**Robotic pool cleaner, corded**

**Who and why**
- Owners of private pools up to 12 x 6 m and 4 m deep want the floor, walls and waterline cleaned without pushing a pole.
- We sell online. The robot travels by parcel, and every return costs us the carriage both ways.

**Volume and cost**
- 30,000 a year.
- An upper-middle product: cost matters, but not ahead of a long life.

**Cleaning**
- Pass once over a 12 x 6 m floor within an hour.
- Climb tiled and lined walls to the waterline.
- Draw at least 14 m³ of water an hour.
- Hold at least 3 litres of debris; keep leaves, and grains down to 0.1 mm.
- Cross drain covers 8 mm high.

**Size and handling**
- At most 480 mm long, 450 mm wide and 340 mm high.
- At most 9 kg dry, without the cable.
- Lifted out by one grip while full of water: 200 N. It must drain by itself.
- Emptied without tools, and without turning the robot over.
- Parts that wear can be posted to the owner and changed with no more than a screwdriver.

**Supply (exists already)**
- Control box on the pool's edge: 30 V DC, 150 W at most.
- Floating cable, 18 m long and 8 mm thick, with three cores: plus, minus and data.
- The cable's anchorage holds a pull of 100 N.

**Environment and safety**
- Chlorinated or salted water, and summers in full sun.
- Electrical parts to IP68 at 4 m.
- A 12 mm test finger must not reach the turning parts of the suction, even when the robot is open for emptying.
- In its carton it survives a drop of 0.8 m.

---

**Heavy in the hand, almost weightless at work**

Out of the water the robot must take 200 N at its grip. Under water it should weigh little, or it cannot climb. I aim for about 6 N, an estimate still to be tested. So little weight gives little grip, and the pump has to press the robot on.

An upright pump throws its jet away from the surface being cleaned. At 16 m³/h through a 72 mm bore the water leaves at 1.1 m/s, and 4.4 kg/s x 1.1 m/s gives about 5 N. A pump facing aft would push the robot along but not on to the wall. The lid's hood turns the upright jet partly rearward, which also helps on a climb.

**Tracks that also carry the drive forward**

Four driven wheels are the alternative. With the same gearmotor at each wheel they draw 4 x 24 W, and with the pump's 81 W that makes 177 W against the 150 W allowed. Tracks need two motors: each drives a rear wheel, and the track turns the front one.

Every wheel has an internal ring of 53 teeth, module 2. A 13-tooth pinion drives each rear ring, and each of the four rings drives a roller half through another pinion of the same design. The rollers therefore need no motors or seals of their own. They turn at 110 rpm, and their paddle tips move at 0.45 m/s while the robot travels at about 0.18 m/s. The paddles reach 0.5 mm below the tread, so they wipe and leave the weight on the tracks.

The gearmotor gives 1.5 N m. Through 53/13 and 85% efficiency that is 5.2 N m at the wheel, or about 83 N at the track's 63 mm radius. Grip runs out long before that; the surplus turns the rollers. At the 2 N m current limit a pinion tooth carries 2/0.013 = 154 N. Over 13.6 mm of face, with a form factor near 0.33, it bends at about 17 MPa, against a short-term strength of about 65 MPa for acetal; fatigue is left to the life test.

The track is TPU, moulded 1.2% short and stretched over two equal wheels. That saves a tensioner and its moving parts in sandy water.

**One dry box behind one filter**

Three separately sealed motors would need three housings and three cable entries. I put both gearmotors, the pump motor and the board in one PP-GF30 housing, with one large O-ring at its joint and one supply socket. The gearmotors lie end to end across it.

The tub is about 253 mm long between the roller arches, and the box with its flange takes 107 mm. In the middle it would balance well, but leave two bays of 73 mm and two filters to empty. I put it at the rear. Two foam floats above it, about 2 N of lift each, trim the tail.

The O-ring's 3 mm cord lies in a groove 2.3 mm deep, a squeeze of 23%. Twelve screws close the joint, and depth presses it tighter. Each of the three shafts passes two greased lip seals. The drive pinion floats on a steel hexagon and runs in its own bush, so tooth forces do not bend the motor shaft in its seals. Potting leads the pump motor's heat to the wet wall.

**Suction without reachable blades**

Water enters a mouth 230 mm wide, lifts a rubber flap and drops into the baskets. The impeller has a pitch of 36 mm and turns at 2,800 rpm. Over its 34 cm² of open disc that sweeps 20.5 m³/h without slip; I expect 16. It needs about 0.15 N m, and the motor is rated at 0.2.

Above the impeller, ten vanes and a ring leave gaps of at most 11 mm. With the filter out, sixteen bars round the intake leave at most 11.6 mm, and a PP ring ties their lower ends.

**A filter lifted out from above**

A bag under the belly is cheaper, but the owner has to turn a wet robot over. Two nested PP baskets come out through the lid on a folding handle. The inner one has 150 µm mesh and holds 3.6 litres up to the collar's top; the outer has 60 µm. Each has 550 cm² of mesh.

When the pump stops, two rubber flaps let the tub drain, one under the belly and one behind the rear grille.

**Grip, cable and skin**

The handle is part of the silver ABS fascia, held by four 4.2 mm screws. The pull acts 7 mm above the upper pair and 29 mm above the lower, so the upper two take 200 x 29/22 = 264 N. Their threads shear the plastic at 132/(π x 4.2 x 10) = 1.0 MPa. The handle's own bending is not settled by that, and has to be worked out before release.

The cable enters at the front right corner through a soft TPU relief. It is squeezed from 8 to 6 mm and kinked by a tooth, then runs past the filter to the socket.

Shell, front panel, grille and side covers are ASA for the sun; the lid is polycarbonate for knocks. Chassis and top frame are ABS, mostly in the shade of the skin.

**Making 30,000 a year**

This volume pays for injection moulds with slides, so the chassis carries its stub axles, bush seats and screw posts in one piece. That asks for draft on every wall. Bushes that must sit without play therefore seat on crush ribs.

The brackets are stamped, the drive hubs sintered and the flaps die-cut. The brush mats are TPE, moulded curled with an open seam, and button round their cores with four tabs. Motors, seals, socket, lamp, pins and screws are bought.

**Assembly and repair**

The suction strip, the belly's flap and the rollers go on the chassis first, then the closed and air-tested motor unit. Bushes, pinions, wheels, hub caps, tracks and side covers follow from each side. Then come the cable, the top frame, the shell with its nose and grille, the filter and the lid.

Mats unbutton by hand. For a track the owner unclips the side cover and stretches the old track off. With the track off, a wheel comes away after its cap and one screw.

**Check against the brief**

The extra foam asked for below isn't in the model that follows. It holds up the release, and so do the basket's volume and the trial of the spare motor unit.

- **Size:** met, at 430 x 401 x 301 mm over tracks, hub caps and hood.
- **Mass:** met by estimate, 8.0 kg.
- **Floor in an hour:** 0.23 m x 0.18 m/s covers 149 m²/h, twice the 72 m² needed. Steering losses are to be tested.
- **Walls and waterline:** missed at the waterline; the walls are to be tested. Together they are the main risk. Jet and suction press with about as much as the robot weighs, so the tread needs a friction near 1 without the jet's help. Each litre of body above the surface adds 10 N. More foam must carry most of the 6 N, which costs grip on the floor; how much, and how far the nose may then leave the water, has to be worked out.
- **Flow:** to be tested; 16 m³/h expected.
- **Debris:** met for grains, by the 60 µm mesh; not shown for 3 litres. Below its own rim the inner basket holds about 2.9 litres, and what lies higher can hinder the inlet flap. The basket must grow, or a trial must show that the flap still opens over 3 litres.
- **Drain covers:** to be tested. Everything hard between the tracks clears the floor by 9.7 mm. As full rings, the chassis's round shrouds beside the wheels would clear it by only 4 mm and have to ride up over an 8 mm cover. So they are open at the bottom, which lets more sand in beside the wheels.
- **Power:** met. Pump and tracks at their ratings take 129 W, and the processor limits the sum.
- **Test finger:** to be tested. The widest gap is 11.6 mm, but it lies at the lower ends of slim bars, and if these were free, a pushed finger could spread them by the missing 0.4 mm. A ring, notched to pass the motor cover's four fins, ties these ends together. It is a piece of its own, pressed on, because moulding it with the bars would take a slide.
- **Emptying:** met, by hand and from above.
- **Wear parts:** met for mats, tracks and wheels; missed for the shaft seals, which need a workshop and a new leak test. So the motor unit is posted whole and air-tested, at a higher price; whether an owner can fit it with a screwdriver has to be tried.
- **200 N lift, draining, 100 N cable pull, IP68 at 4 m, carton drop:** to be tested.
- **Life in chlorine, salt and sun:** to be tested, acetal gears first, with the sand that the open shrouds let in.
- **Cost:** not costed.

Three more weak spots stay open, and hold up the release too. At the motors' current limit the track pull reaches about 110 N, more than the two runs' 45 N each can balance, so a tooth may skip. That limit must come down from 2 to about 1.6 N m, or the track be moulded shorter; how much tension the stretched TPU keeps has to be measured first. The mats leave a 12 mm strip unbrushed in the middle; their inner paddles must reach further in, which also takes slimmer roller supports. The hub caps stand 1 mm outside the side covers, so the carton must not bear on them; its inserts have still to be drawn.

design.py (build123d, millimetres) builds the pieces and their assembly, and ends with product, the parts list, where each made piece names the folder of its shop programs. Its other words: bodies: what moves as one, the first standing still; joins: how the copies of a body hold; joints: a tree, each at 0 in the pose drawn; after: joints that move first; holds_by: the pair that keeps a setting, or hand, or load; flexible: thin and springy; stops: copies that meet at the end of a range; couples: gears, screws, belts and cables; rolls: how it runs on the floor; springs: their two ends; cables: drawn only; order: each copy with the way it comes from, and how far; show: about six seconds of the product at work; comes_out: pulls right out; along: threaded on before the wire is fixed; in_place: wound, tied or threaded where it sits; limbs: a latch, tab or flap that bends as part of its piece; yearly: how many are made in a year; spec: the ratings, loads, sizes and flows of such a product; drives: what moves each axis. Part 1 of 4:

FILE: design.py
"""Tracked robotic pool cleaner. x runs across to its right, y forward to the handle, z up."""
import functools
import math

from build123d import *


ADD, CUT, KEEP = Mode.ADD, Mode.SUBTRACT, Mode.INTERSECT
SIDES = (-1, 1)  # left, right
DRAFT = 0.7  # degrees, on hidden moulded walls
LEAST_DRAFT = 0.55  # in holes and seats
SLOPE = math.tan(math.radians(DRAFT))
WALL, ROOT = 3, 1.5  # and the radius of its inside corners
FAR = 230  # beyond every outer face

# Thread-forming screws: diameter, length, head diameter, head height
BIG, BIG_SHORT, MIDDLE, SMALL = (4.2, 16, 8, 3.4), (4.2, 13, 8, 3.4), (3.5, 13, 6.6, 2.8), (2.9, 9.5, 5.5, 2.4)
PILOT = {BIG: 3.3, BIG_SHORT: 3.3, MIDDLE: 2.8, SMALL: 2.3}
CLEAR = {BIG: 4.6, BIG_SHORT: 4.6, MIDDLE: 3.9, SMALL: 3.2}
M3, M4 = (3, 6, 5.6, 2.4), (4, 12, 8, 3.1)
CRUSH_RIBS, CRUSH_W, CRUSH_H = 6, 0.9, 0.2  # they seat a bush without play, whatever the mouldings' scatter
WASHER = (12, 1)  # captive on the screws of the pinions and the impeller

# Tracks
WHEELBASE, AXLE_Z = 292, 69
AXLE_Y = WHEELBASE / 2
TRACK_X, TRACK_W = 176.5, 41  # middle and width
BELT_R, BELT, LUG_H = 62, 3.4, 3.6  # inner radius, thickness, tread
LUGS, WHEEL_LUGS, COGS_PER_LUG = 49, 20, 2
TRACK_BASE = WHEELBASE - 6  # the loop is drawn as moulded, 1.2% short; stretched over the wheels, each run pulls with 45 N
LUG_PITCH = 2 * TRACK_BASE / (LUGS - WHEEL_LUGS)
COG_H, GUIDE_RIB = 2.4, 4

# Gears: one pinion drives each rear ring, and each ring drives a roller half
MODULE, RING_TEETH, PINION_TEETH, SHIFT, BACKLASH = 2, 53, 13, 0.3, 0.3
GEAR_RATIO = RING_TEETH / PINION_TEETH
CENTRES = MODULE * (RING_TEETH - PINION_TEETH) / 2
DRIVE_ANGLE, ROLLER_ANGLE = 15, 50  # above the line to the other axle; below the line away from it
DRIVE_Y = -AXLE_Y + CENTRES * math.cos(math.radians(DRIVE_ANGLE))
DRIVE_Z = AXLE_Z + CENTRES * math.sin(math.radians(DRIVE_ANGLE))
ROLLER_Y = AXLE_Y + CENTRES * math.cos(math.radians(ROLLER_ANGLE))
ROLLER_Z = AXLE_Z - CENTRES * math.sin(math.radians(ROLLER_ANGLE))
SHAFT_D, SHAFT_FLATS, FLAT_L, FLAT_RAMP = 8, 6, 7.5, 1.5
PINION_X, JOURNAL_D, JOURNAL_L, PINION_W, PINION_WEB, PINION_HOLE = 127.6, 19, 18, 14, 3, 8
HEX, HEX_L, HEX_PLAY, END_PLAY = 13, 10, 0.3, 0.1  # the pinion's socket, and its play on a drive hub
BUSH_X, BUSH_D, BUSH_L, BUSH_FLANGE, BUSH_KEY, KEY_PLAY = 127.5, 23, 16.5, (27, 1.3), (3, 1.2), 0.3

# Wheels, measured outward from their inner face
WHEEL_X, WHEEL_W, RING_W = 146, 47.5, 14.5
RIM_R = BELT_R - COG_H - 0.3
GROOVE_AT = TRACK_X - WHEEL_X
FINS, CAP_R, CAP_SEAT, HUB_PLAY = 20, 35, 45, 0.3
WHEEL_FACE = [(52.8, RING_W + WALL), (52.2, 40), (38.6, 48.7), (37.8, 48.7), (CAP_R + 0.3, 46.2), (CAP_R + 0.2, CAP_SEAT)]
WHEEL_BACK = [(37.5, CAP_SEAT - 2.8), (39.2, 45), (49.4, 38.4), (49.8, RING_W)]
CAP_FACE = [(0, 9.5), (10, 9.5), (26, 9.3, 4), (CAP_R - 0.1, 5)]
CAP_BACK = [(CAP_R - 1.9, 3.7), (25.5, 7.3), (10.6, 7.5), (4, 5), (0, 5)]
DIMPLE_R, DIMPLE_Z = 21, 7
CAP_HOOK, CAP_HOOK_X, BARB, PRY_NOTCH = 10, 25, 0.7, (7, 3.4)
AXLE_X, AXLE_D, AXLE_WALL, AXLE_BOSS_X, AXLE_KEYS, AXLE_KEY = 142.5, 28, 2.2, 168, 4, (3, 2.7)  # the bush that a wheel turns on
AXLE_L = WHEEL_X + CAP_SEAT + 0.4 - AXLE_X

# Side covers
COVER_X, COVER_H, COVER_DEPTH, COVER_CROWN, COVER_WALL = 170, 57.5, 23.5, 6, 2.4
COVER_END, COVER_ARC, COVER_BEVEL = 113, 63, 9
COVER_POSTS = [(u, v) for u in (-45, 45) for v in (-32, 32)]
POST_D, POST_X, SOCKET_X = 12, 156, 166
CLIP_Y, LOW_CLIP_Y, CLIP_W, CLIP_BARB = 40, 70, 14, 1.2
STAPLE_X, STAPLE_BAR = 150.5, (3, 3.5)  # the upper clips catch outside the side wall, which stays shut: the bar's inner face, and its section
NIB_X, NIB = 133, (6, 6)  # under the belly: its catching face, length and width

# Rollers, measured outward from the centre line
WIPE = 0.5  # the soft paddles reach so far below the tread: they wipe the floor with about 2 N in all, and leave the weight on the tracks
ROLLER_R, MAT_R, CORE_R = round(ROLLER_Z + WIPE, 1), 23, 21
MAT_BORE = CORE_R - 0.45  # the mat is stretched round its core
MAT_X, MAT_L, CORE_X = 6, 128, 2.4
BLADE_PITCH, BLADE_L, BLADE_T, BLADE_RIB = 58, 39, (3.3, 2.5), (3, 1.4)  # the second row has a rib near each paddle's outer end
BLADE_STARTS = (51, 57, 63, 71, 78, 84, 90, 95, 99, 99, 95, 88, 80, 71, 61, 52, 46, 46)  # of one paddle in each row, from the pegs round: a chevron
ROW = 360 / len(BLADE_STARTS)
PEGS, PEG_D, PEG_ANGLES = (8, 68, 116), 4.5, (167, 116, 64, 13)  # where the pegs of the four halves point, from +y toward +z
MAT_HOLES, MAT_HOLE_D, MAT_HOLE_AT = (21, 79), 3.5, 40  # along the mat, and degrees from the pegs
MAT_BAR, MAT_EDGE, TAB_SLOT = (63, 74.5), 78, 56  # degrees: a raised bar ends the mat, and the other edge's tabs pass under it
TABS, TAB_NECK, TAB_HEAD, TAB_T, TAB_RIB = (11, 41, 86, 117), 10, (21, 8), 1.4, (6, 2)
TAB_R = 30  # a buttoned head stands so far out, between two rows
TRUNNION_R, TRUNNION_L, TRUNNION_PLAY, SUPPORT_R = 18.4, 14, 0.3, 27
ARCH_R = 45
SUPPORT_SCREWS = [(15.5, 47.6), (25, 43.6)]  # toward the middle and above the roller's axis

# Chassis. Dipped, the tub floods through the mouth and the outlet; at work the flaps shut its drains, and the pump draws through the filter.
# Under water the robot weighs about 6 N, and the jet and the suction press it on with as much again.
BELLY, RIM_Z, SIDE_X, INSIDE_X, SHROUD_R, SHROUD_X = 15, 143, 142, 138.4, 65, 154.5
BACK_Y, BULKHEAD_Y, TRAY_Y, TRAY_Z, LIP_Y = -174, 136, 172, 120, 195
ARCH_TOP = ROLLER_Z + ARCH_R
VENTS, VENT_PITCH, VENT_D, VENT_Z = 11, 17.2, 9, 98
FLUE_Y, FLUE_W, FLUE_TOP = -167, 6.6, 105  # the vents air the rear arch through it, and are walled off from the suction
INLET_Y, INLET, INLET_TOP = 87, (230, 23), (192, 18)  # the suction mouth is 230 wide
FRAME_SCREWS = [(s * 148, y) for s in SIDES for y in (-72, 72)]
UNIT_FEET, FOOT_Z = [(-80, -68), (80, -68), (0, -104)], 46
BELLY_FLAP_Y, WEEP_D = -10, 3
WEEPS = [(s * x, y) for s in SIDES for x, y in ((115, FLUE_Y), (60, BULKHEAD_Y + 4.5))]  # over the rear arch, and in the nose
STRIP_SCREWS, STRIP_Y, STRIP_L, STRIP_T = (-90, 0, 90), 62, 240, 2.5

# Shell. Rows along y: half width at the hem, at the long crease (x, z) and at the height FLANK_TOP
SHELL_WALL, HEM_Z, FLANK_TOP = 2.8, 144, 262
FLANK = [(-215, 130, 115, 260, 114.5), (-165, 141, 126.5, 254, 124), (-100, 156, 145.5, 240, 131), (-20, 170, 158.5, 222, 137), (35, 174, 163, 210, 140), (110, 169.5, 163, 192, 143), (185, 153, 150.5, 174, 138)]
LEDGE = (2.2, 0.8)  # the narrow bevel along that crease and on top of the band: width and rise
SEAM = [(-215, 257.4), (-160, 257.4), (-100, 257), (-20, 254.5), (45, 251), (90, 246.5), (110, 241), (127, 232.5), (148, 213), (163, 195), (176, 175)]
NOSE_Y = 176
TAIL_R = 900  # the bow of the tail, seen from above
# The rear, in rows: z, the tail's middle, and the half widths where the corner facet leaves the tail, where it meets the side, and at HAUNCH_END
BAND = [(90, -209.5, 153, 176.5, 176.5), (155, -208.5, 152, 175.5, 175.5)]
HAUNCH = [(154, -206.5, 151.5, 173.5, 173.5), (193, -198, 138, 157, 165), (232, -179.5, 117, 131, 148)]
HAUNCH_END, HAUNCH_LEDGE = 70, [(-163, 225), (39, 150)]  # the ledge falls through these y, z
FACET_ANGLE, UPPER_FACET = 40, (123, 114)  # the facets above the haunches leave the tail at these half widths, at the heights of TAIL
TAIL = [(130, -200), (270, -175.5)]  # z, y above the haunches
HEM = [(-FAR, 126), (-196, 128), (-162, HEM_Z), (160, HEM_Z), (174, 134), (FAR, 134)]
REAR_APRON = [(123, 99.5, 8), (145, 124, 15), (160, 131), (160, 150)]
FRONT_APRON = [(110, 102), (122, 134), (122, 150)]
RECESS_Y = 140
RECESS_FLOOR, RECESS_SIDE = [(RECESS_Y, 176, 25), (168, 134, 15), (FAR, 108)], [(70, 100), (77, 155), (112, 262)]
HATCHWAY = [(98, -152, 8), (98, -96, 4), (121, -96, 6), (121, 76, 3), (117, 80), (117, 112, 6), (72, 112, 3), (72, 136, 4)]
SHELL_SCREWS = [(s * x, y, z) for s in SIDES for x, y, z in ((112, -125, 246), (128, 90, 237))]
FASCIA_SCREWS = [(s * x, z) for s in SIDES for x, z in ((103, 165), (108, 143))]
PANEL_SCREWS = [(-90, 110), (0, 110), (90, 110)]
KEEPER_Z, KEEPER_W, LATCH_POCKET = 210, 16, [(49, 198, 8), (50, 230)]

# Rear grille
GRILLE = [(83, 172.5, 10), (109.5, 224.5, 4), (86, 246.5, 4)]
GRILLE_WINDOW = [(77, 178, 5), (99, 222), (90, 232, 3)]
GRILLE_FIELD = [(74, 180, 7), (90, 211.5, 3)]
BROW = [(-200, 168), (-207, 178), (-200.3, 213.5, 2), (-197.5, 218), (-184, 230)]
BROW_SIDE = (92, -196.5, 214)  # its corner
CELL_X, CELL_Z, BROW_CELL_Z, CELL_WEB, GRILLE_T = 15.5, 10, 8, 1.5, 2.4
BEAD = (1.6, 0.8)  # round the field of cells
HOOK_X, HOOK_Z, HOOK_W, HOOK_LEDGE = 3 * CELL_X, 210, 7, 10

# Fascia and lower front panel
FACE_R, FACE_Y = 520, 207
FACE = [(207.5, 85), (206, 171), (196, 191, 30), (181, 211, 90), (160, 229, 90), (125, 252)]
FASCIA = [(84, 156, 10), (93, 149), (104, 127.5, 2), (155, 142), (154, 174), (153, 195), (152, 213), (148, 246), (106, 246), (104.5, 222), (90, 190, 8)]
PANEL = [(107, 92, 20), (155.5, 128, 2), (155, 141), (103.5, 126.5), (100, 124.5)]
PANEL_SLOT = [(120, 101.5), (120.5, 114), (136.5, 114)]  # the cable's trough passes under its right corner, behind the strain relief
SHROUD_NOTCH = (176, 114)  # ahead of this y and above this z the front shrouds give way to its corners
PANEL_HATCH = [(48, 99, 22), (66, 117), (66, 130)]
HANDLE_RIB_Z, GRIP = 176, [(85, 150), (85, 165), (58, 183), (58, FAR)]
LID_JOINT = [(104, 149.5), (152, 128.5)]  # where lid and fascia meet

# Lid. Rows along y: half width, the ridge (x, z) and the crown
LID = [(-190, 123, 111, 266, 268), (-150, 128.5, 113, 271, 274), (-100, 134.5, 114, 272.5, 277), (-20, 141, 116, 272, 278), (45, 145, 117, 269, 275), (90, 148.5, 117, 263, 269), (110, 150, 115, 256, 262), (130, 151, 110, 244.5, 252), (150, 152, 103, 227.5, 238), (170, 153, 95, 208, 219)]
LID_WALL, LID_LIP_Z = 2.6, 223
LID_CORNER = (95, -172, 268), (0.37, -0.41, 0.83)  # a point on the bevel of its rear corners, and the way that this faces
HINGE_X, HINGE_Y, HINGE_Z, HINGE_PIN = 80, -166, 262, (3, 30)
KNUCKLE_R, KNUCKLE_W, EAR_T, EAR_GAP, HINGE_PLAY = 3.2, 14, 3, 2, 0.3
HINGE_W = KNUCKLE_W + 2 * (HINGE_PLAY + 2 * EAR_T + EAR_GAP)
LID_OPEN, LID_HEEL, SLOT_FRONT, SLOT_DEPTH = 100, 2.9, 5.4, 9
PUMP_Y, OUTLET_R = -83, 44
HOOD_R, HOOD_TOP, HOOD_FOOT = 55, 301.5, 262
HOOD_LIP = [(-73, 305), (-94, 276)]

# Latch
LATCH_Y, LATCH_Z, LATCH_PIN, LATCH_PIN_X, LATCH_TURN = 134, 236.5, (3, 8), 49.5, 8
BUTTON = [(48.5, 119.3, 5), (52.8, 133, 10), (47.5, 147, 4)]
BUTTON_TOP, LATCH_CROWN = [(117, 262), (133, 253.5, "arc"), (149, 239.5)], 560  # on the centre line, and the radius of the crown across
BUTTON_Z, BUTTON_GAP, BUTTON_SWING, LEG_Y, LEG_W, LEG_END = 232, 0.7, 2.3, RECESS_Y + 0.6, 28, 203
BEZEL = [(50.2, 114.8, 5), (55.3, 133, 12), (49.8, 148), (41, 162, 8)]
BEZEL_TOP = [(112, 262), (133, 251, 40), (147.5, 237, 20), (156, 229, 20), (164, 223)]
BEZEL_Z, BEZEL_WALL, APRON_Y = 225.5, 2.2, 149
BEZEL_FOOT = [(90, BEZEL_Z), (140, BEZEL_Z), (145, 221), (185, 221)]  # its lip hangs lower than its seat
APRON = [(0, LEG_END - 1.5, "arc"), (39, LEG_END), (41.6, LEG_END + 1.6, "arc"), (42.5, LEG_END + 4.5), (43, 250)]
BEZEL_SCREWS = [(-62, 124), (62, 124)]
SPRING_Y, SPRING_D, SPRING_WIRE, SPRING_FREE, SPRING_SEATS = 127, 8, 0.8, 31, (BEZEL_Z + WALL, 251)

# Cable entry
CABLE_D, RELIEF_X, RELIEF_Y, RELIEF_Z, RELIEF_H, RELIEF_R = 8, 128, 198, 123, 62, 11.5
RELIEF_SLOTS, SPIGOT, CUP_FLARE = (16, 33, 45), (7.6, 8), 10
WAIST_R, WAIST_Z, BELL = CABLE_D / 2 + 0.25, -2, 2  # below its waist the bore opens by BELL, so that the cable turns aft on three diameters
CABLE_Z, HOLDER_TIP, TROUGH_END = 100, 93, 156.5
FLOOR_END = TROUGH_END + 5  # the cable is threaded between the trough's floor and the clamp
# The holder's tail squeezes the cable to 6 on two saddles, and its tooth kinks it between them
CLAMP_Y, CLAMP_SPAN, CLAMP_GAP, CLAMP_T, CLAMP_GRIP = 145, 15, 6, 3.5, 6.5
SADDLE_GAP, SADDLE_T, CLAMP_TOOTH = 6, 1.8, 1.5
CLAMP_Z, CLAMP_SCREWS = CABLE_Z + CLAMP_GAP / 2, [(RELIEF_X + s * CLAMP_SPAN / 2, CLAMP_Y) for s in SIDES]

# Top frame and pump
DECK_Z, FRAME_WALL = 222, 2.5
DECK = [(121, -166, 20), (138, 121, 6)]
DUCT_R, DUCT_Z, GUIDE_Z, VANES, VANE_Z, GUARD_R = 36, 204, 250, 10, 8, 24
DUCT_WALL, PILOT_FINS, PILOT_PLAY = 2.8, 4, 0.15
CAGE_R, CAGE_BARS, CAGE_BAR, CAGE_Z, CAGE_RING = 41, 16, 5.4, 179, 2.5
GUIDE_SCREWS = [(s * 40, PUMP_Y - 35) for s in SIDES]
FRAME_GATE = (GUIDE_SCREWS[1][0] + 10.2, GUIDE_SCREWS[1][1])
DRAIN_SLOTS, DRAIN_PITCH, DRAIN_SLOT = 6, 15, (11.5, 24)
DRAIN_FLAP, DRAIN_PEGS, DRAIN_Z = (104, 44), (-40, 0, 40), 210
FLAP, FLAP_PEGS, FLAP_PEG_Y, FLAP_T = (204, 31), (-90, -30, 30, 90), 101, 1.5
FLAP_PEG_D, FLAP_PEG_L, FLAP_HOLE_D, FLAP_EDGE, RETAINER = 4, 5, 3.6, 5, (9.5, 1.3)
FLOAT, FLOAT_AT, FLOAT_POST = (66, 58, 62), (80, -131), (14, 40)
IMPELLER_R, IMPELLER_Z, IMPELLER_H, HUB_R, BLADES = 35, 204, 21, 12, 4
IMPELLER_PITCH, IMPELLER_T = 36, 1.8  # 16 m3/h against 3.8 kPa at 2800 rpm, for 0.15 N m with the seals

# Filter
RIM_SEAT, BASKET_WALL, NEST, MESH_T, MESH_LAP = DECK_Z + 2.5, 2, 4, 0.3, 3
BASKET_SIDE = [(12, 32), (52, 32), (68, 224), (-78, 224), (-64, 165)]
BASKET_HALF, NOTCH_R = (88, 110), 58  # at the bottom and at the rim
WINDOWS = {"side": [(21, 13, 3), (42, 13, 3), (55, 178, 3), (-62, 178, 3), (-52, 137, 8)],
           "front": [(-77, 14, 3), (-4.5, 14, 3), (-4.5, 128, 3), (-90, 128, 3)],
           "slope": [(4.5, 14, 3), (77, 14, 3), (90, 140, 3), (72, 140), (70, 71, 90), (4.5, 50)],
           "shoulder": [(73, 10, 2), (92, 10, 2), (96, 46, 2), (73, 46, 2)]}
COLLAR_Z, SUPPORT_FRONT, RIM_TOP = 246, 109, RIM_SEAT + 2 * BASKET_WALL
BAIL_Y, BAIL_Z, BAIL_X, BAIL_ARM, BAIL_H, BAIL_EAR = 15, 247, 112.5, 4, 9, 3  # the handle's pivots lie over the middle of the load
HANDLE_Y, HANDLE_W, BAIL_OPEN = 92, 16, 171.6  # where its bar lies when it is folded, and how far it swings over, on to the outlet
CATCH_X, CATCH_Y, CATCH_Z, CATCH_W, CATCH_BARB, CATCH_TOP = 115.3, -4, 242, 14, 1.6, 256

# Motor unit
BOX_X, BOX_Y, BOX_Z, SPLIT_Z, CEILING_Z = 117, (-128, -52), 56, 108, 124
CORD, GROOVE, GROOVE_OUT, FLANGE_OUT = 3, (3.9, 2.3), 4.6, 15.5
BOX_SCREWS = [(x, y) for x in (-110, -55, 0, 55, 110) for y in (BOX_Y[0] - 11, BOX_Y[1] + 11)] + [(s * (BOX_X + 11), -76) for s in SIDES]
GEAR_X, GEAR_D, GEAR_L, CAN_L, GEAR_BOSS, GEAR_PCD, GEAR_SHAFT = 112, 36, 39.5, 57, (22, 2.5), 28, 24
SADDLES, HOLD_DOWN_X = (30, 84), 77
SEAL_D, SEAL_W, DRIVE_SEAL_W, SEAL_X, SEAL_BOSS_X = 22, 7, 4, 119, 132
HUB_X = GEAR_X + GEAR_SHAFT - FLAT_L
HUB_L, NOSE_L = PINION_X + HEX_L - END_PLAY - HUB_X, PINION_WEB + 2 * END_PLAY
LINER_D, LINER_L, LINER_FLANGE = 10, 3, (15, 1)  # the plain bearing that centres a drive shaft in its seals
BRACKET_T, BRACKET_R, BRACKET_FOOT, BRACKET_REACH, BRACKET_Z = 1.2, 1.2, 26, (22, 48), 72
BRACKET_SCREWS = [(16, 28), (16, 42)]  # behind the gearbox's face, ahead of its axis
PUMP_Z, PUMP_D, PUMP_L, PUMP_FLANGE, PUMP_HOLES, PUMP_PILOT, PUMP_SHAFT = 175, 57, 55, 5, 47, (25, 2), 41
PUMP_SEAL_Z, POTTING_Z = PUMP_Z + 4.7, 128
BOARD, BOARD_Y, BOARD_Z, BOARD_HOLES = (130, 66, 1.6), -90, 113.6, (116, 54)
BOARD_CORNER, SUPPLY_VOLTS = 3, 30
SOCKET_AT, LAMP_AT = (84, -88), (-84, -72)
SOCKET_D, SOCKET_STEM, SOCKET_FLANGE, SOCKET_BARREL, PLUG_L, LAMP_D, LAMP_L = 16, 10, 3, 9, 33, 10, 14
PAD_Z, SQUEEZE = CEILING_Z + WALL + 1.6, 0.22
PORTS = [(SOCKET_AT, SOCKET_D, 2), (LAMP_AT, LAMP_D, 1.5)]  # place, thread and the cord of its O-ring
DESICCANT, DESICCANT_Y = (50, 24, 14), -69
PLUGS = {"supply": (44, -70), "left motor": (-12, -81), "right motor": (12, -81), "pump": (-26, -64), "halls": (0, -62.5), "lamp": (-47, -67)}  # x, y under the board


# Sketch helpers. A point is (u, v); (u, v, r) rounds that corner, and (u, v, "arc") is passed by an arc.

def shape(points, plane=Plane.XY):
    """A closed sketch on a plane."""
    flat = [Vector(*p[:2]) for p in points]
    stops = []
    for k, p in enumerate(points):
        here, how = flat[k], p[2] if len(p) > 2 else 0
        if how == "arc" or not how:
            stops.append((here, how))
            continue
        back, on = (flat[k - 1] - here).normalized(), (flat[(k + 1) % len(flat)] - here).normalized()
        half = math.acos(back.dot(on)) / 2
        stops += [(here + back * (how / math.tan(half)), 0), (here + (back + on).normalized() * (how / math.sin(half) - how), "arc"), (here + on * (how / math.tan(half)), 0)]
    edges = []
    for k, (here, how) in enumerate(stops):
        (ahead, next_how), behind = stops[(k + 1) % len(stops)], stops[k - 1][0]
        if how:
            edges.append(Edge.make_three_point_arc(behind, here, ahead))
        elif not next_how:
            edges.append(Edge.make_line(here, ahead))
    face = Face(Wire(edges))
    return (face if face.normal_at().Z > 0 else -face).moved(plane.location)


def inset(points, by):
    """The outline moved inward, or outward if by is negative."""
    flat = [Vector(*p[:2]) for p in points]
    turn = math.copysign(1, sum(a.cross(b).Z for a, b in zip(flat, flat[1:] + flat[:1])))
    moved = []
    for k, p in enumerate(points):
        come, go = (flat[k] - flat[k - 1]).normalized(), (flat[(k + 1) % len(flat)] - flat[k]).normalized()
        q = flat[k] + Vector(0, 0, turn).cross(come + go) * (by / (1 + come.dot(go)))
        rest = [how if how == "arc" else max(how - by * math.copysign(1, turn * come.cross(go).Z), 0.5) for how in p[2:] if how]
        moved.append((q.X, q.Y, *rest))
    return moved


def both(half):
    """A symmetric outline from its right half."""
    return [*half, *((-p[0], *p[1:]) for p in reversed(half) if p[0])]


def oblong(wide, high, corner=0, at=(0, 0)):
    return [(at[0] + a * wide / 2, at[1] + b * high / 2, corner) for a, b in ((1, -1), (1, 1), (-1, 1), (-1, -1))]


def level(z):
    return Plane.XY.offset(z)


def across(y):
    """The plane at y, drawn in x and z."""
    return Plane.XZ.offset(-y)


def lengthwise(x):
    """The plane at x, drawn in y and z."""
    return Plane.YZ.offset(x)


def drafted(points, plane, start, end, angle=DRAFT):
    """Two sketches for a loft that narrows from start to end; a negative angle widens it."""
    return [shape(points, plane(start)), shape(inset(points, abs(end - start) * math.tan(math.radians(angle))), plane(end))]


def lofted(sketches):
    return Solid.make_loft([sketch.outer_wire() for sketch in sketches], ruled=True)


def turned(points):
    """Half a section about z, to revolve."""
    return shape(points, Plane.XZ)


def pin(d, start, end, angle=DRAFT):
    """A round boss or core pin along z that narrows from start to end."""
    tip = d / 2 - abs(end - start) * math.tan(math.radians(angle))
    return Solid.revolve(turned([(0, start), (d / 2, start), (tip, end), (0, end)]), 360, Axis.Z)


def pilot(size, start, end):
    """The cored hole in which a screw forms its thread."""
    return pin(PILOT[size], start, end, LEAST_DRAFT)


def crush_ribs(*crests):
    """Ribs along a seat about z, through these radii and heights."""
    rib = lofted([shape(oblong(1, CRUSH_W, at=(r - 0.5, 0)), level(z)) for r, z in crests])
    return [rib.rotate(Axis.Z, 360 * (k + 0.25) / CRUSH_RIBS) for k in range(CRUSH_RIBS)]


def pointing(at, way):
    """The place whose z axis points that way."""
    return Plane(at, x_dir=(1, 0, 0) if abs(way[0]) < 0.5 else (0, 1, 0), z_dir=way).location


def outward(side, x, y, z, turn=0):
    """A place on an axis across the robot; turn is counted from +y toward +z on both sides."""
    return pointing((side * x, y, z), (side, 0, 0)) * Rot(0, 0, side * turn)


def polar(r, degrees):
    return r * math.cos(math.radians(degrees)), r * math.sin(math.radians(degrees))


def row_at(rows, y):
    """The row at y, on a smooth curve through the rows of a table."""
    k = min(max(sum(r[0] <= y for r in rows) - 1, 0), len(rows) - 2)
    before, a, b, after = rows[max(k - 1, 0)], rows[k], rows[k + 1], rows[min(k + 2, len(rows) - 1)]
    h = b[0] - a[0]
    t = (y - a[0]) / h
    return [(1 + 2 * t) * (1 - t) ** 2 * p + t * t * (3 - 2 * t) * q + h * t * (1 - t) * ((1 - t) * (q - o) / (b[0] - before[0]) - t * (r - p) / (after[0] - a[0]))
            for o, p, q, r in zip(before[1:], a[1:], b[1:], after[1:])]


def stations(rows, count):
    return [rows[0][0] + (rows[-1][0] - rows[0][0]) * k / (count - 1) for k in range(count)]


def gear(teeth, root, tip, thicker):
    """Involute teeth, the first on +x."""
    pitch = MODULE * teeth / 2
    base = pitch * math.cos(math.radians(20))
    roll = lambda r: math.sqrt(max((r / base) ** 2 - 1, 0)) - math.acos(min(base / r, 1))
    thick = MODULE * (math.pi / 2 + 2 * SHIFT * math.tan(math.radians(20))) + thicker
    half = lambda r: math.degrees(thick / 2 / pitch + roll(pitch) - roll(r))
    low = max(root, base)
    middle = (low + tip) / 2
    points = []
    for k in range(teeth):
        flank = [(root, half(low), ())] * (root < base) + [(low, half(low), ()), (middle, half(middle), ("arc",)), (tip, half(tip), ())]
        points += [(*polar(r, 360 * k / teeth + s * a), *how) for s in SIDES for r, a, how in flank[::-s]]
    return points


def flatted(d, flats):
    """A round with two flats, across x."""
    x = flats / 2
    y = math.sqrt(d * d / 4 - x * x)
    return [(x, -y), (x, y), (0, d / 2, "arc"), (-x, y), (-x, -y), (0, -d / 2, "arc")]


def hexagon(flats):
    return [polar(flats / math.sqrt(3), 30 + 60 * k) for k in range(6)]


def fan(r, start, end):
    """An arc about the origin, between two angles."""
    return [polar(r, start), (*polar(r, (start + end) / 2), "arc"), polar(r, end)]


# Running gear. Each piece stands along z, which points out of the robot's side.

def on_track(run):
    """The place on the belt's inner face, run mm on from its rear end: x points outward, y along it."""
    quarter = WHEEL_LUGS * LUG_PITCH / 4
    half, run = divmod(run + quarter, 2 * quarter + TRACK_BASE)
    at = Pos(-TRACK_BASE / 2, 0) * Rot(0, 0, 90 + 90 * min(run / quarter, 2)) * Pos(BELT_R, max(run - 2 * quarter, 0))
    return Rot(0, 0, 180 * half) * at


def belt_band(inner, outer):
    y = TRACK_BASE / 2
    ring = lambda r: [(y, -r), (y + r, 0, "arc"), (y, r), (-y, r), (-y - r, 0, "arc"), (-y, -r)]
    return ring(outer), ring(inner)


def make_track():
    half, lean = TRACK_W / 2, TRACK_W / 2 * SLOPE
    with BuildPart() as lug:
        loft([shape(both([(2.9, -half + 0.2), (3.1, 0), (2.9, half - 0.2)]), lengthwise(BELT - 1)), shape(both([(1.1, -half + 2.5), (1.3, 0), (1.1, half - 3.5)]), lengthwise(BELT + LUG_H))], ruled=True)
    with BuildPart() as cog:
        loft([shape(both([(2.6, -half + 1), (2.85, 0), (2.6, half - 7)]), lengthwise(0.6)), shape(both([(1.7, -half + 1), (1.95, 0), (1.7, half - 7)]), lengthwise(-COG_H))], ruled=True)
    with BuildPart() as track:
        outside, inside = belt_band(BELT_R, BELT_R + BELT)
        loft([shape(inset(outside, by), level(z)) for z, by in ((-half, lean), (0, 0), (half, lean))], ruled=True)
        rib = COG_H - 0.2  # the guide rib runs in the wheels' groove
        loft([shape(inset(inside, by), level(z)) for z, by in ((-half, -lean), (-GUIDE_RIB / 2, 0), (-GUIDE_RIB / 2 + 0.4, rib), (GUIDE_RIB / 2 - 0.4, rib), (GUIDE_RIB / 2, 0), (half, -lean))], ruled=True, mode=CUT)
        add([lug.part.moved(on_track(k * LUG_PITCH)) for k in range(LUGS)] + [cog.part.moved(on_track(k * LUG_PITCH / COGS_PER_LUG)) for k in range(LUGS * COGS_PER_LUG)], clean=False)
    return track.part


def axle_r(x):
    return AXLE_D / 2 + (x - AXLE_X) * SLOPE


def make_wheel():
    bore = lambda z: axle_r(WHEEL_X + z) + HUB_PLAY / 2
    cogs, web = WHEEL_LUGS * COGS_PER_LUG, CAP_SEAT - 2.8
    root, tip = MODULE * (RING_TEETH / 2 + 1.25 + SHIFT), MODULE * (RING_TEETH / 2 - 0.9 + SHIFT)
    with BuildPart() as tooth:  # drives the track, either side of its guide rib
        for start, end in ((GROOVE_AT - GUIDE_RIB / 2 - 0.4, RING_W + WALL), (GROOVE_AT + GUIDE_RIB / 2 + 0.4, WHEEL_W - 2.5)):
            loft(drafted([(RIM_R - 1, -2.4), (BELT_R, -1.7), (BELT_R, 1.7), (RIM_R - 1, 2.4)], level, start, end), ruled=True)
    with BuildPart() as fin:
        loft([shape(oblong(19, 1.9, at=(48.7, 0)), level(RING_W + 2)), shape(oblong(19, 1.1, at=(48.7, 0)), level(WHEEL_W + 3))], ruled=True)
        revolve(turned([(52, RING_W), (59, RING_W), (59, WHEEL_W - 0.7), (41, WHEEL_W + 1.5), (40, 46.3), (51, 39)]), Axis.Z, mode=KEEP)
    with BuildPart() as wheel:
        rim = [(RIM_R - 0.4, 0), (RIM_R, GROOVE_AT), (RIM_R - 0.25, WHEEL_W), (RIM_R - 2.2, WHEEL_W), (RIM_R - 2.7, RING_W + WALL)]
        hub = bore(0) + 3.3
        revolve(turned([*rim, *WHEEL_FACE, (hub, CAP_SEAT), (hub, web), *WHEEL_BACK, (50, 0)]), Axis.Z)
        loft([shape(gear(RING_TEETH, tip + by + point, root + by, BACKLASH / 2 + 2 * by + point), level(z)) for z, by, point in ((0, 0.16, 0.8), (1, 0.14, 0), (RING_W, 0, 0))], ruled=True, mode=CUT)  # the teeth's ends are pointed
        revolve(turned([(hub, CAP_SEAT), (bore(CAP_SEAT) + 0.5, CAP_SEAT), (bore(CAP_SEAT), CAP_SEAT - 0.5), (bore(0), 0), (hub - 0.6, 0), (hub, web)]), Axis.Z)  # the hub runs on under the ring gear
        with PolarLocations(0, cogs, 180 / cogs):
            add(tooth.part)
        with PolarLocations(0, FINS):
            add(fin.part)
        with BuildSketch(level(web)):  # slots for the cap's hooks
            with PolarLocations(CAP_HOOK_X - 1.2, 2):
                Rectangle(2.6, CAP_HOOK + 0.8)
        extrude(amount=CAP_SEAT - web, mode=CUT)
    return wheel.part


def pry_notches():
    """One beside each hook: a screwdriver slides down the wheel's bevel into it"""
    wide, high = PRY_NOTCH
    return [lofted(drafted(oblong(6, wide, at=(s * CAP_R, 0)), level, 0, high, 3)) for s in SIDES]


def make_hub_cap():
    x, root = CAP_HOOK_X, CAP_BACK[1][1] + 0.4
    with BuildPart() as hook:  # ramped both ways, so that the cap can be prised off with about 40 N
        extrude(turned([(x + BARB + 0.1, root), (x + BARB, 0), (x, 0), (x, -2.8), (x + BARB, -2.8 - BARB), (x + BARB, -3.9), (x - 0.25, -6), (x - 0.85, -6), (x - 1, root)]), CAP_HOOK / 2, both=True)
    with BuildPart() as cap:
        revolve(turned([*CAP_FACE, (CAP_R, 0), (CAP_R - 1.8, 0), *CAP_BACK]), Axis.Z)
        with PolarLocations(0, 2):
            add(hook.part)
        add(pry_notches(), mode=CUT)
        with Locations((0, 0, DIMPLE_Z + DIMPLE_R)):
            Sphere(DIMPLE_R, mode=CUT)
    return cap.part


def axle_keys(play):
    """The ribs at the root of a stub axle, which keep its bush from turning."""
    wide, high = AXLE_KEY
    key = lofted(drafted(oblong(AXLE_WALL + 3, wide + play, at=(AXLE_D / 2 - AXLE_WALL / 2, 0)), level, -1, high + play / 2, 5))
    return [key.rotate(Axis.Z, 360 * k / AXLE_KEYS) for k in range(AXLE_KEYS)]


def make_axle_bush():
    r, top, floor, hole = AXLE_D / 2, axle_r(AXLE_X + AXLE_L), AXLE_BOSS_X - AXLE_X, CLEAR[BIG] / 2
    inner = r - AXLE_WALL
    with BuildPart() as bush:
        revolve(turned([(inner, 0), (r - 0.5, 0), (r, 0.5), (top, AXLE_L), (top + 4, AXLE_L), (top + 4, AXLE_L + 2), (top - 2.6, AXLE_L + 2),
                        (inner - 0.1, floor + 2.5), (hole, floor + 2.5), (hole, floor), (inner - floor * SLOPE, floor)]), Axis.Z)
        add(axle_keys(KEY_PLAY), mode=CUT)
    return bush.part


def make_pinion():
    """It runs on its own journal, and takes only torque from the hexagon in its socket: 7 MPa at 2 N m."""
    root, tip = MODULE * (PINION_TEETH / 2 - 1.25 + SHIFT), MODULE * (PINION_TEETH / 2 + 0.95 + SHIFT)
    top, seat, r, pocket = JOURNAL_L + PINION_W, HEX_L + PINION_WEB, JOURNAL_D / 2, WASHER[0] / 2 + 0.6
    with BuildPart() as pinion:
        revolve(turned([(0, 0), (r - 0.5, 0), (r - 0.18, 0.5), (r, JOURNAL_L), (0, JOURNAL_L)]), Axis.Z)
        loft([shape(gear(PINION_TEETH, root - by, tip - by - 1.5 * point, -BACKLASH / 2 - 2 * by - point), level(z)) for z, by, point in ((JOURNAL_L, 0, 0), (top - 1, 0.14, 0), (top, 0.16, 0.9))], ruled=True)
        loft(drafted(hexagon(HEX + HEX_PLAY), level, HEX_L, 0, -LEAST_DRAFT), ruled=True, mode=CUT)
        revolve(turned([(0, 0), (HEX / 2 + 1.7, 0), (HEX / 2, 2), (0, 2)]), Axis.Z, mode=CUT)  # lead-in
        revolve(turned([(0, HEX_L), (PINION_HOLE / 2, HEX_L), (PINION_HOLE / 2, seat), (pocket, seat), (pocket + 0.1, JOURNAL_L + 2.5), (8, JOURNAL_L + 2.5), (8.2, top), (0, top)]), Axis.Z, mode=CUT)
    return pinion.part


def make_drive_hub():
    """Sintered steel between the shaft's flats and the pinion. The screw clamps its nose, and leaves the pinion afloat"""
    with BuildPart() as hub:
        extrude(shape(hexagon(HEX)), HUB_L)
        add(pin(PINION_HOLE - 0.5, HUB_L, HUB_L + NOSE_L, 0))
        extrude(shape(flatted(SHAFT_D + 0.1, SHAFT_FLATS + 0.1)), FLAT_L, mode=CUT)
        add(pin(M4[0] + 0.3, FLAT_L, HUB_L + NOSE_L, 0), mode=CUT)
    return hub.part


def bush_key(play):
    wide, high = BUSH_KEY
    return oblong(2 * high + play, wide + play, at=(BUSH_D / 2, 0))


def make_pinion_bush():
    """Seats on crush ribs in a taper in the side wall, keyed, with its flange behind the pinion. A drive's bush reaches on
    into the motor housing, which it centres, and holds the seals in."""
    r, bore, (flange, thick) = BUSH_D / 2, JOURNAL_D / 2 + 0.1, BUSH_FLANGE
    with BuildPart() as bush:
        revolve(turned([(bore - 0.16, 0), (r - 0.7, 0), (r - CRUSH_H - 0.155, 0.4), (r - CRUSH_H, BUSH_L), (flange / 2, BUSH_L), (flange / 2, BUSH_L + thick), (bore + 0.45, BUSH_L + thick), (bore + 0.01, BUSH_L + thick - 0.4)]), Axis.Z)
        loft(drafted(bush_key(0), level, BUSH_L, BUSH_L - 4.5), ruled=True)
        add(crush_ribs((r - 0.4, 0.5), (r - 0.15, 1.5), (r, BUSH_L)))
    return bush.part


@functools.cache
def cover_skin(w):
    """The side cover's outside, or what lies w inside it."""
    top, edge = COVER_DEPTH + COVER_CROWN - w, COVER_H - w
    with BuildPart() as skin:
        extrude(shape(both([(edge + w * SLOPE, -w), (edge - COVER_DEPTH * SLOPE, COVER_DEPTH - w), (0, top, "arc")]), lengthwise(0)), COVER_END - w, both=True)
        r = COVER_ARC + w
        bevel = Solid.revolve(turned([(0, -5), (r - 0.3, -5), (r, top - 10 + w / 2), (r + 1.5 * COVER_BEVEL, top + 5 + w / 2), (0, top + 5 + w / 2)]), 360, Axis.Z)
        with Locations(Pos(-AXLE_Y, 0) * Rot(0, 0, 180), Pos(AXLE_Y, 0)):
            add(bevel, mode=CUT)
        if w == COVER_WALL:
            fillet([edge for edge in skin.edges() if edge.bounding_box().size.X > COVER_END and edge.center().Z > 0], w / 2)
    return skin.part


def inside_x(z):
    """The inner face of the chassis's side wall."""
    return INSIDE_X + (z - ARCH_TOP) * SLOPE


def cover_eyes():
    """The windows in a side cover's tongues."""
    long, wide = NIB[0] + 1, NIB[1] + 0.6
    return [Solid.extrude(shape(oblong(wide, long, at=(s * LOW_CLIP_Y, NIB_X - COVER_X - 0.15 + long / 2)), across(-COVER_H)), (0, COVER_WALL, 0)) for s in SIDES]


def make_side_cover():
    catch, tip = STAPLE_X - COVER_X - 0.2, NIB_X - COVER_X - 5
    back, face = COVER_H - COVER_WALL + 0.05, COVER_H - 0.05
    with BuildPart() as cover:
        add(cover_skin(0))
        add(cover_skin(COVER_WALL), mode=CUT)
        with Locations(COVER_POSTS):
            add(pin(POST_D + 0.8, COVER_DEPTH + 2.9, POST_X - COVER_X))
            add(pin(POST_D - 3.4, POST_X - COVER_X, COVER_DEPTH + 1.5), mode=CUT)
        upper = [(back, 1), (face, 1), (face, catch), (face + CLIP_BARB, catch), (face + CLIP_BARB, catch - 0.8), (face - 0.8, catch - 6), (back + 0.45, catch - 6)]
        tongue = [(1, CLIP_W, face - back), (tip + 2, CLIP_W - 1.2, 1.85), (tip, CLIP_W - 1.4, 1)]  # z, width, thickness
        for s in SIDES:  # two clips hook into staples on the side wall, and two tongues snap over nibs under the belly
            extrude(shape(upper, lengthwise(s * CLIP_Y)), CLIP_W / 2, both=True)
            loft([shape(oblong(wide, thick, at=(s * LOW_CLIP_Y, thick / 2 - face)), level(z)) for z, wide, thick in tongue], ruled=True)
        add(cover_eyes(), mode=CUT)
    return cover.part


def blades():
    """Row, start and end of each paddle."""
    for row, first in enumerate(BLADE_STARTS):
        for k in range(-2, 2):
            start, end = max(first + k * BLADE_PITCH, 0), min(first + k * BLADE_PITCH + BLADE_L, MAT_L)
            if end - start >= 6:
                yield row, start, end


def paddle(start, end, ribbed):
    (root, tip), (wide, high), foot = BLADE_T, BLADE_RIB, MAT_R - 0.5
    section = lambda more: [(foot, -root / 2), (ROLLER_R + 0.1, -tip / 2), (ROLLER_R + 0.1, tip / 2 + more), (foot, root / 2 + more)]
    with BuildPart() as blade:
        extrude(shape(section(0)), MAT_L)
        if ribbed:
            extrude(shape(section(high), level(end - 2 - wide)), wide)
        extrude(shape([(foot, start), (ROLLER_R, start + 0.5, 1.5), (ROLLER_R, end - 0.5, 1.5), (foot, end)], Plane.XZ), 2 * root, both=True, mode=KEEP)
    return blade.part


def mat_without_tabs():
    (foot, edge), under, bar = MAT_BAR, MAT_BORE + TAB_T + 0.2, MAT_R + TAB_T + 0.2
    with BuildPart() as mat:
        extrude(shape([*fan(MAT_R, MAT_EDGE - 360, foot), *fan(bar, foot, edge), *fan(under, edge, foot + 4), *fan(MAT_BORE, foot + 4, MAT_EDGE - 360)]), MAT_L)
        add([paddle(start, end, row == 1 and end < MAT_L).rotate(Axis.Z, ROW * (row + 0.5)) for row, start, end in blades()])
        slot = [*fan(MAT_BORE - 1, TAB_SLOT, foot + 5), *fan(under, foot + 5, foot), *fan(bar, foot, TAB_SLOT)]
        extrude([shape(slot, level(z)) for z in TABS], TAB_NECK / 2 + 0.3, both=True, mode=CUT)
        for d, angle, places in ((PEG_D + 0.1, 0, PEGS), (MAT_HOLE_D, MAT_HOLE_AT, MAT_HOLES)):
            with Locations([Rot(0, 0, angle) * pointing((0, 0, z), (1, 0, 0)) for z in places]):
                add(pin(d, MAT_BORE - 1, MAT_R + 0.2, 0), mode=CUT)
    return mat.part


def tab_head():
    """The ribbed head of a tab, flat on z = 0; its round end points to -y."""
    (wide, long), (rib, high) = TAB_HEAD, TAB_RIB
    with BuildPart() as head:
        extrude(shape(both([(wide / 2, -long / 2, 4.5), (wide / 2, long / 2, 1)])), TAB_T)
        extrude(shape([(0.6 - long / 2, TAB_T), (-0.5, TAB_T + high), (long / 2 - 1.2, TAB_T + high), (long / 2 - 0.6, TAB_T)], Plane.YZ), rib / 2, both=True)
    return head.part


def make_brush_mat():
    """Wrapped round its core and buttoned by four tabs, so that it is changed without tools."""
    foot, neck = MAT_BAR[0], MAT_BORE + TAB_T
    with BuildPart() as tab:
        extrude(shape([*fan(MAT_BORE, foot - 5, MAT_EDGE + 2), *fan(neck, MAT_EDGE + 2, foot - 1), polar(TAB_R + 0.5, foot - 1.5), polar(TAB_R + 0.5, foot - 4.5)]), TAB_NECK / 2, both=True)
        with Locations(Rot(0, 0, foot - 3) * Plane((TAB_R, 0, 0), x_dir=(0, 0, -1), z_dir=(1, 0, 0)).location):
            add(tab_head())
    with BuildPart() as mat:
        add(mat_without_tabs())
        with Locations([(0, 0, z) for z in TABS]):
            add(tab.part)
    return mat.part


def make_roller_core():
    end, web = MAT_X + MAT_L - CORE_X, PINION_X - 0.5 - CORE_X
    stub = PINION_X + HEX_L - CORE_X
    bore = TRUNNION_R + TRUNNION_PLAY / 2
    with BuildPart() as core:  # the hexagon's point finds the pinion's socket
        loft(drafted(hexagon(HEX + HEX_PLAY - 0.1), level, stub, web, -LEAST_DRAFT), ruled=True)
        revolve(turned([(HEX / 2 - 1, stub), (HEX, stub), (HEX, stub - 3), (HEX / 2 + 2, stub - 3)]), Axis.Z, mode=CUT)
        revolve(turned([(bore + 0.5, 0), (SUPPORT_R, 0), (SUPPORT_R, 2.5), (CORE_R, 2.9), (CORE_R, end), (bore - 0.3, end), (bore - 0.4, web), (0, web), (0, web - 2.6), (bore - web * SLOPE * 0.8, web - 2.6), (bore, 0.5)]), Axis.Z)
        add([pilot(MIDDLE, stub, web), pin(HEX - 5.4, web - 2.6, web + 1.5)], mode=CUT)
        with Locations((0, 0, web - 1.3)), PolarLocations(13.5, 4, 45):  # flooding holes
            Cylinder(2.5, 2.6, mode=CUT)
        with Locations([pointing((0, 0, MAT_X - CORE_X + z), (1, 0, 0)) for z in PEGS]):  # pegs that turn the mat
            add(pin(PEG_D, CORE_R - 1, MAT_R - 0.5, 1))
    return core.part

def make_roller_support():
    """x points to the robot's middle, y up."""
    with BuildPart() as support:
        with BuildSketch():
            Circle(SUPPORT_R)
            add(shape([polar(SUPPORT_R - 1, -35), *fan(ARCH_R, 15, 91), polar(SUPPORT_R - 1, 135)]))
        extrude(amount=CORE_X - 0.6, both=True)
        extrude(shape([*fan(ARCH_R, 15, 91), *fan(ARCH_R - 2.5, 91, 15)]), 4.5, both=True)
        for u, seat in SUPPORT_SCREWS:
            with Locations(pointing((u, 0, 0), (0, 1, 0))):
                add(pin(8.2, seat - BIG[1] - 4, ARCH_R, 0))
        Cylinder(SUPPORT_R + 1, 20, mode=CUT)
        Cylinder(ARCH_R, 20, mode=KEEP)
        Cylinder(SUPPORT_R + 1, 2 * CORE_X - 1.2)
        for s in SIDES:
            add(pin(2 * TRUNNION_R, 0, s * (CORE_X + TRUNNION_L)))
            add(pin(2 * TRUNNION_R - 5, s * (CORE_X + TRUNNION_L), 0), mode=CUT)
        for u, seat in SUPPORT_SCREWS:
            with Locations(pointing((u, 0, 0), (0, 1, 0))):
                add(pilot(BIG, seat, seat - BIG[1] - 1.5), mode=CUT)
    return support.part


# The skin. Each function gives the outside, or with w what lies w inside it. These pieces are built where they stand.

def bowed(profile, front, radius):
    """A side view swept along the bow of the nose (radius > 0) or of the tail."""
    axis = Axis((0, front - radius, 0), (0, 0, 1))
    return Solid.revolve(shape(profile, lengthwise(0)).rotate(axis, -30), 60, axis)


def tail_plan(tail, behind, ahead, corner, end):
    """An outline seen from above, with a bowed tail and round corners."""
    turn = math.degrees(math.asin((behind - corner) / (TAIL_R - corner)))
    x, y = behind - corner, tail + TAIL_R - (TAIL_R - corner) * math.cos(math.radians(turn))
    round_it = lambda a: (x + polar(corner, a - 90)[0], y + polar(corner, a - 90)[1])
    half = [round_it(turn), (*round_it(45 + turn / 2), "arc"), round_it(90), (ahead, end)]
    return [*both(half), (0, tail, "arc")]


@functools.cache
def under_seam(w):
    """All that lies below the lid and behind the fascia."""
    curve = inset([*((y, row_at(SEAM, y)[0]) for y in stations(SEAM, 40)), (NOSE_Y + 1.5, 80), (SEAM[0][0], 80)], w)
    with BuildPart() as body:
        with BuildSketch(Plane.YZ):
            with BuildLine():
                Spline(*[(y, z) for y, z in curve[:-2]])
                Polyline(curve[-3], (curve[-2][0], 80), (curve[0][0], 80), curve[0])
            make_face()
        extrude(amount=FAR, both=True)
    return body.part


def facet_plan(tail, inner, outer, ahead):
    """An outline seen from above: a bowed tail, a facet at each corner from inner to outer, and sides that run on to the point ahead."""
    y = tail + TAIL_R - math.sqrt(TAIL_R ** 2 - inner ** 2)
    return [*both([(inner, y), (outer, y + (outer - inner) * math.tan(math.radians(FACET_ANGLE))), ahead]), (0, tail, "arc")]


def rear_section(row, behind, beside, up=0):
    """A row of the band or of the haunches, so far inside the tail and the sides."""
    z, tail, inner, outer, ahead = row
    return shape(facet_plan(tail + behind, inner - 0.45 * beside, outer - beside, (ahead - beside, HAUNCH_END)), level(z + up))


@functools.cache
def above_haunches(w):
    """The tail and its corner facets from the haunches up."""
    with BuildPart() as body:
        loft([shape(facet_plan(y + w * 1.02, x - 0.45 * w, FAR, (FAR, FAR)), level(z)) for (z, y), x in zip(TAIL, UPPER_FACET)], ruled=True)
    return body.part


@functools.cache
def haunches(w):
    """The upright band along the hem, and over it the tail and the facets that swell over the rear wheels, up to their ledge."""
    (y0, z0), (y1, z1) = HAUNCH_LEDGE
    ledge = [(y, z0 + (z1 - z0) * (y - y0) / (y1 - y0) - w * 1.06) for y in (-FAR, FAR)]
    (low, top), (wide, rise) = BAND, LEDGE
    with BuildPart() as body:
        loft([rear_section(low, w, w), rear_section(top, w, w, -1.3 * w), rear_section(top, w + 3 * wide, w + 3 * wide, 3 * rise + 2 * w)], ruled=True)
        loft([rear_section(row, w * (1 + lean) / 2, w * lean) for row, lean in zip(HAUNCH, (1.08, 1.17, 1.22))])
        extrude(shape([*ledge, (FAR, 60), (-FAR, 60)], lengthwise(0)), FAR, both=True, mode=KEEP)
    return body.part


@functools.cache
def flanks(w):
    """Two long facets a side, which meet in the bevelled crease that falls toward the nose."""
    sections, (wide, rise) = [], LEDGE
    for y in stations(FLANK, 11):
        hem, x, z, top = row_at(FLANK, y)
        foot = hem + (hem - x - wide) * (HEM_Z - 85) / (z - rise - HEM_Z)
        crease = [(x + wide - w * 0.85, z - rise - w * 1.3), (x - w * 1.1, z - w * 0.2)]
        sections.append(shape(both([(foot - w * 1.02, 85), *crease, (top - w * 1.14 - (x - top) / (FLANK_TOP - z) * 4, FLANK_TOP + 4)]), across(y)))
    with BuildPart() as body:
        loft(sections)
    return body.part


@functools.cache
def recess(w):
    """The hollow behind the handle, with w of wall round it."""
    with BuildPart() as body:
        extrude(shape(inset([(RECESS_Y - 1, 262), *RECESS_FLOOR, (FAR, 262)], -w), lengthwise(0)), FAR, both=True)
        extrude(shape(inset(both(RECESS_SIDE), -w), across(FAR + 5)), 120, mode=KEEP)
    return body.part


@functools.cache
def shell_skin(w):
    with BuildPart() as body:
        add(flanks(w))
        with BuildPart(mode=KEEP):
            add(above_haunches(w))
            extrude(shape(both([(FAR, TAIL[0][1] + 65), (FAR, FAR)]), level(80)), 200)
        add(haunches(w))
        add(under_seam(w), mode=KEEP)
        add(recess(w), mode=CUT)
    return body.part


@functools.cache
def under_hem(lift=0):
    """All that lies below the shell's lower edge."""
    raised = lambda points: [(p[0], p[1] + lift, *p[2:]) for p in points]
    with BuildPart() as body:
        extrude(shape([*raised(HEM), (FAR, 70), (-FAR, 70)], lengthwise(0)), FAR, both=True)
        extrude(shape(both(raised(REAR_APRON)), across(-177)), 60, mode=CUT)
        extrude(shape(both(raised(FRONT_APRON)), across(FAR + 5)), 85, mode=CUT)
    return body.part


def nose_y(z):
    """The shell's front wall."""
    return NOSE_Y + 1.5 * (SEAM[-1][1] - z) / (SEAM[-1][1] - 80)


def at_hinge(points):
    return [(HINGE_Y + p[0], HINGE_Z + p[1], *p[2:]) for p in points]


def heel_slot():
    """The lid's rear edge swings down into this slot."""
    with BuildPart() as slot:
        add(bowed(at_hinge([(-15, -3.5), (-15, -6), (-11.6, -6), (-9.8, -SLOT_DEPTH), (9, -SLOT_DEPTH), (9, -3.5)]), TAIL[1][1], -TAIL_R))
        extrude(shape(both([(111, HINGE_Y + SLOT_FRONT), (111, -190)]), level(HINGE_Z)), -12, mode=KEEP)
    return slot.part


def heel_stop(x):
    """How far ahead of the hinge the lid's rear edge stands when the lid is open."""
    behind = HINGE_Y - tail_y(HINGE_X, HINGE_Z - LID_HEEL, 0.6) - (x - HINGE_X) * HINGE_X / TAIL_R
    return polar(-behind, LID_OPEN)[0] + polar(LID_HEEL, LID_OPEN)[1] + 0.05


def hinge_ribs():
    """They carry the hinges' couple from the shell's top into its tail and its rear screws"""
    (x, y, _), (screw_x, screw_y, foot), top = HATCHWAY[0], SHELL_SCREWS[2], SEAM[1][1] - 1.5
    rim = lambda by: both([(x + by, y - by, 8 + by), (x + by, screw_y + 6)])
    with BuildPart() as ribs:
        loft(drafted(rim(3), level, top, 234), ruled=True)
        loft(drafted([(*p[:1], p[1] + (p[1] > screw_y), *p[2:]) for p in rim(0.1)], level, top, 234, -DRAFT), ruled=True, mode=CUT)
        for s in SIDES:
            loft(drafted(oblong(screw_x - x - 7, 2.2, at=(s * (x + screw_x - 5) / 2, screw_y)), level, top, foot + 0.5), ruled=True)
            for side in SIDES:
                loft(drafted(oblong(2.2, 30, at=(s * HINGE_X + side * (KNUCKLE_W / 2 + 1.5), y - 16)), level, top, 242), ruled=True)
        add(shell_skin(SHELL_WALL / 2), mode=KEEP)
    return ribs.part


def knuckle_pocket(s):
    """Cores out a gooseneck from below"""
    side = at_hinge([(SLOT_FRONT + 2.2, -8), (10.9, -8), (10.8, -4.6), (SLOT_FRONT + 2.3, -2)])
    return Solid.extrude(shape(side, lengthwise(s * HINGE_X - KNUCKLE_W / 2 + SHELL_WALL)), (KNUCKLE_W - 2 * SHELL_WALL, 0, 0))


def make_shell():
    w = SHELL_WALL
    with BuildPart() as shell:
        add(shell_skin(0))
        add(shell_skin(w), mode=CUT)
        add(under_hem(), mode=CUT)
        extrude(shape(both(HATCHWAY), level(215)), 50, mode=CUT)
        extrude(shape(both(GRILLE_WINDOW), across(-165)), 50, mode=CUT)
        add(hinge_ribs())
        add(heel_slot(), mode=CUT)
        r, top = KNUCKLE_R, SEAM[1][1] - HINGE_Z - 0.1
        knuckle = [(0, r), (-r, 0, "arc"), (0, -r), (SLOT_FRONT - 0.9, -r), (SLOT_FRONT - 0.8, top - 1), (13, top - 1), (12.8, top + 1.5), (4, r, 6)]
        for s in SIDES:  # goosenecks reach under the lid, and the open lid's rear edge stops on their feet
            for wide, high, front in ((HINGE_W, top, SLOT_FRONT + 2), (KNUCKLE_W, 0.5 - r, SLOT_FRONT)):
                loft([shape(at_hinge([(heel_stop(x), high), (heel_stop(x), -SLOT_DEPTH - 0.3), (front, -SLOT_DEPTH - 0.3), (front + 0.1, high)]), lengthwise(s * x))
                      for x in (HINGE_X - wide / 2, HINGE_X + wide / 2)], ruled=True)
            extrude(shape(at_hinge(knuckle), lengthwise(s * HINGE_X)), KNUCKLE_W / 2, both=True)
            add(knuckle_pocket(s), mode=CUT)
            with Locations(outward(s, HINGE_X, HINGE_Y, HINGE_Z)):
                Cylinder(HINGE_PIN[0] / 2 - 0.025, KNUCKLE_W, mode=CUT)
        with BuildPart():  # ledges for the grille's lower hooks
            z = GRILLE_WINDOW[0][1]
            extrude([shape(oblong(HOOK_W + 4, 20, at=(s * HOOK_X, tail_y(HOOK_X, z, w / 2) + 10)), level(z)) for s in SIDES], -2.2)
            add(behind_tail(w + HOOK_LEDGE), mode=CUT)
        for x, y, z in SHELL_SCREWS:
            top = row_at(SEAM, y)[0]
            with Locations((x, y, 0)):
                add(pin(15, top - 1.6, z))
                add(pin(10, top + 2, z + w), mode=CUT)
                add(pin(CLEAR[BIG], z + w, z, 0), mode=CUT)
        with Locations([pointing((x, NOSE_Y, z), (0, 1, 0)) for x, z in FASCIA_SCREWS + PANEL_SCREWS]):
            Cylinder(CLEAR[BIG] / 2, 10, mode=CUT)
        extrude(shape(both(LATCH_POCKET), across(RECESS_Y - 1.3)), -3, mode=CUT)
        nib = [(RECESS_Y - 1.5, KEEPER_Z), (RECESS_Y + 3, KEEPER_Z), (RECESS_Y + 3, KEEPER_Z + 1), (RECESS_Y - 0.5, KEEPER_Z + 6.5), (RECESS_Y - 1.5, KEEPER_Z + 6.5)]
        extrude(shape(nib, lengthwise(0)), KEEPER_W / 2, both=True)  # the latch's keeper
    return shell.part


def tail_side(w):
    """The shell's tail on the centre line, w inside it, from the bottom up."""
    (low, middle, _), ((z0, y0), (z1, y1)) = HAUNCH, TAIL
    upper = lambda z: y0 + (y1 - y0) * (z - z0) / (z1 - z0)
    return [(low[1] + w, low[0]), (middle[1] + w * 1.08, middle[0], "arc"), (upper(224.5) + w * 1.05, 224.5), (upper(255) + w, 255)]


def tail_y(x, z, w):
    side = tail_side(w)
    y = row_at([(p[1], p[0]) for p in side[:3]], z)[0] if z < side[2][1] else side[2][0] + (side[3][0] - side[2][0]) * (z - side[2][1]) / (side[3][1] - side[2][1])
    return y + x * x / 2 / TAIL_R


@functools.cache
def behind_tail(w):
    return bowed([*tail_side(w), (-150, 255), (-150, HAUNCH[0][0])], -195, -TAIL_R)


@functools.cache
def brow(w):
    """The raised middle of the grille."""
    x, y0, z0 = BROW_SIDE
    side = lambda y: both([(x - 1.5 * w + 1.1 * (y - y0) + 0.15 * (z - z0), z) for z in (160, 240)])
    with BuildPart() as body:
        add(bowed(inset([*BROW, (-170, 230), (-170, 168)], w), -195, -TAIL_R))
        loft([shape(side(y), across(y)) for y in (-212, -172)], ruled=True, mode=KEEP)
    return body.part


def cell(column, z, high):
    x, wide = column * CELL_X, CELL_X * 2 / 3
    return inset([(x + wide, z), (x + wide / 2, z + high / 2), (x - wide / 2, z + high / 2), (x - wide, z), (x - wide / 2, z - high / 2), (x + wide / 2, z - high / 2)], CELL_WEB / 2)


@functools.cache
def honeycomb():
    """The open cells, and the blind ones along the top, as pins that narrow from behind."""
    field, behind = shape(both(GRILLE_FIELD)), Plane((0, -210, 0), x_dir=(-1, 0, 0), z_dir=(0, 1, 0)).location
    lower = [shape(cell(c, 184 + CELL_Z * (r - c % 2 / 2), CELL_Z)) & field for c in range(-6, 7) for r in range(4)]
    upper = [shape(cell(c, z, BROW_CELL_Z)) for c in range(-5, 6) for z in ((223.5,) if c % 2 else (219.5, 227.5))]
    blind = [shape(cell(c, 231.5, BROW_CELL_Z)) for c in range(-5, 6, 2)] + [shape(cell(c, 227.5, BROW_CELL_Z)) for c in (-6, 6)]
    through = [f for found in lower if found for f in found.faces() if f.area > 12] + upper
    return [[Solid.extrude_taper(f, (0, 0, 36), LEAST_DRAFT).moved(behind) for f in faces] for faces in (through, blind)]
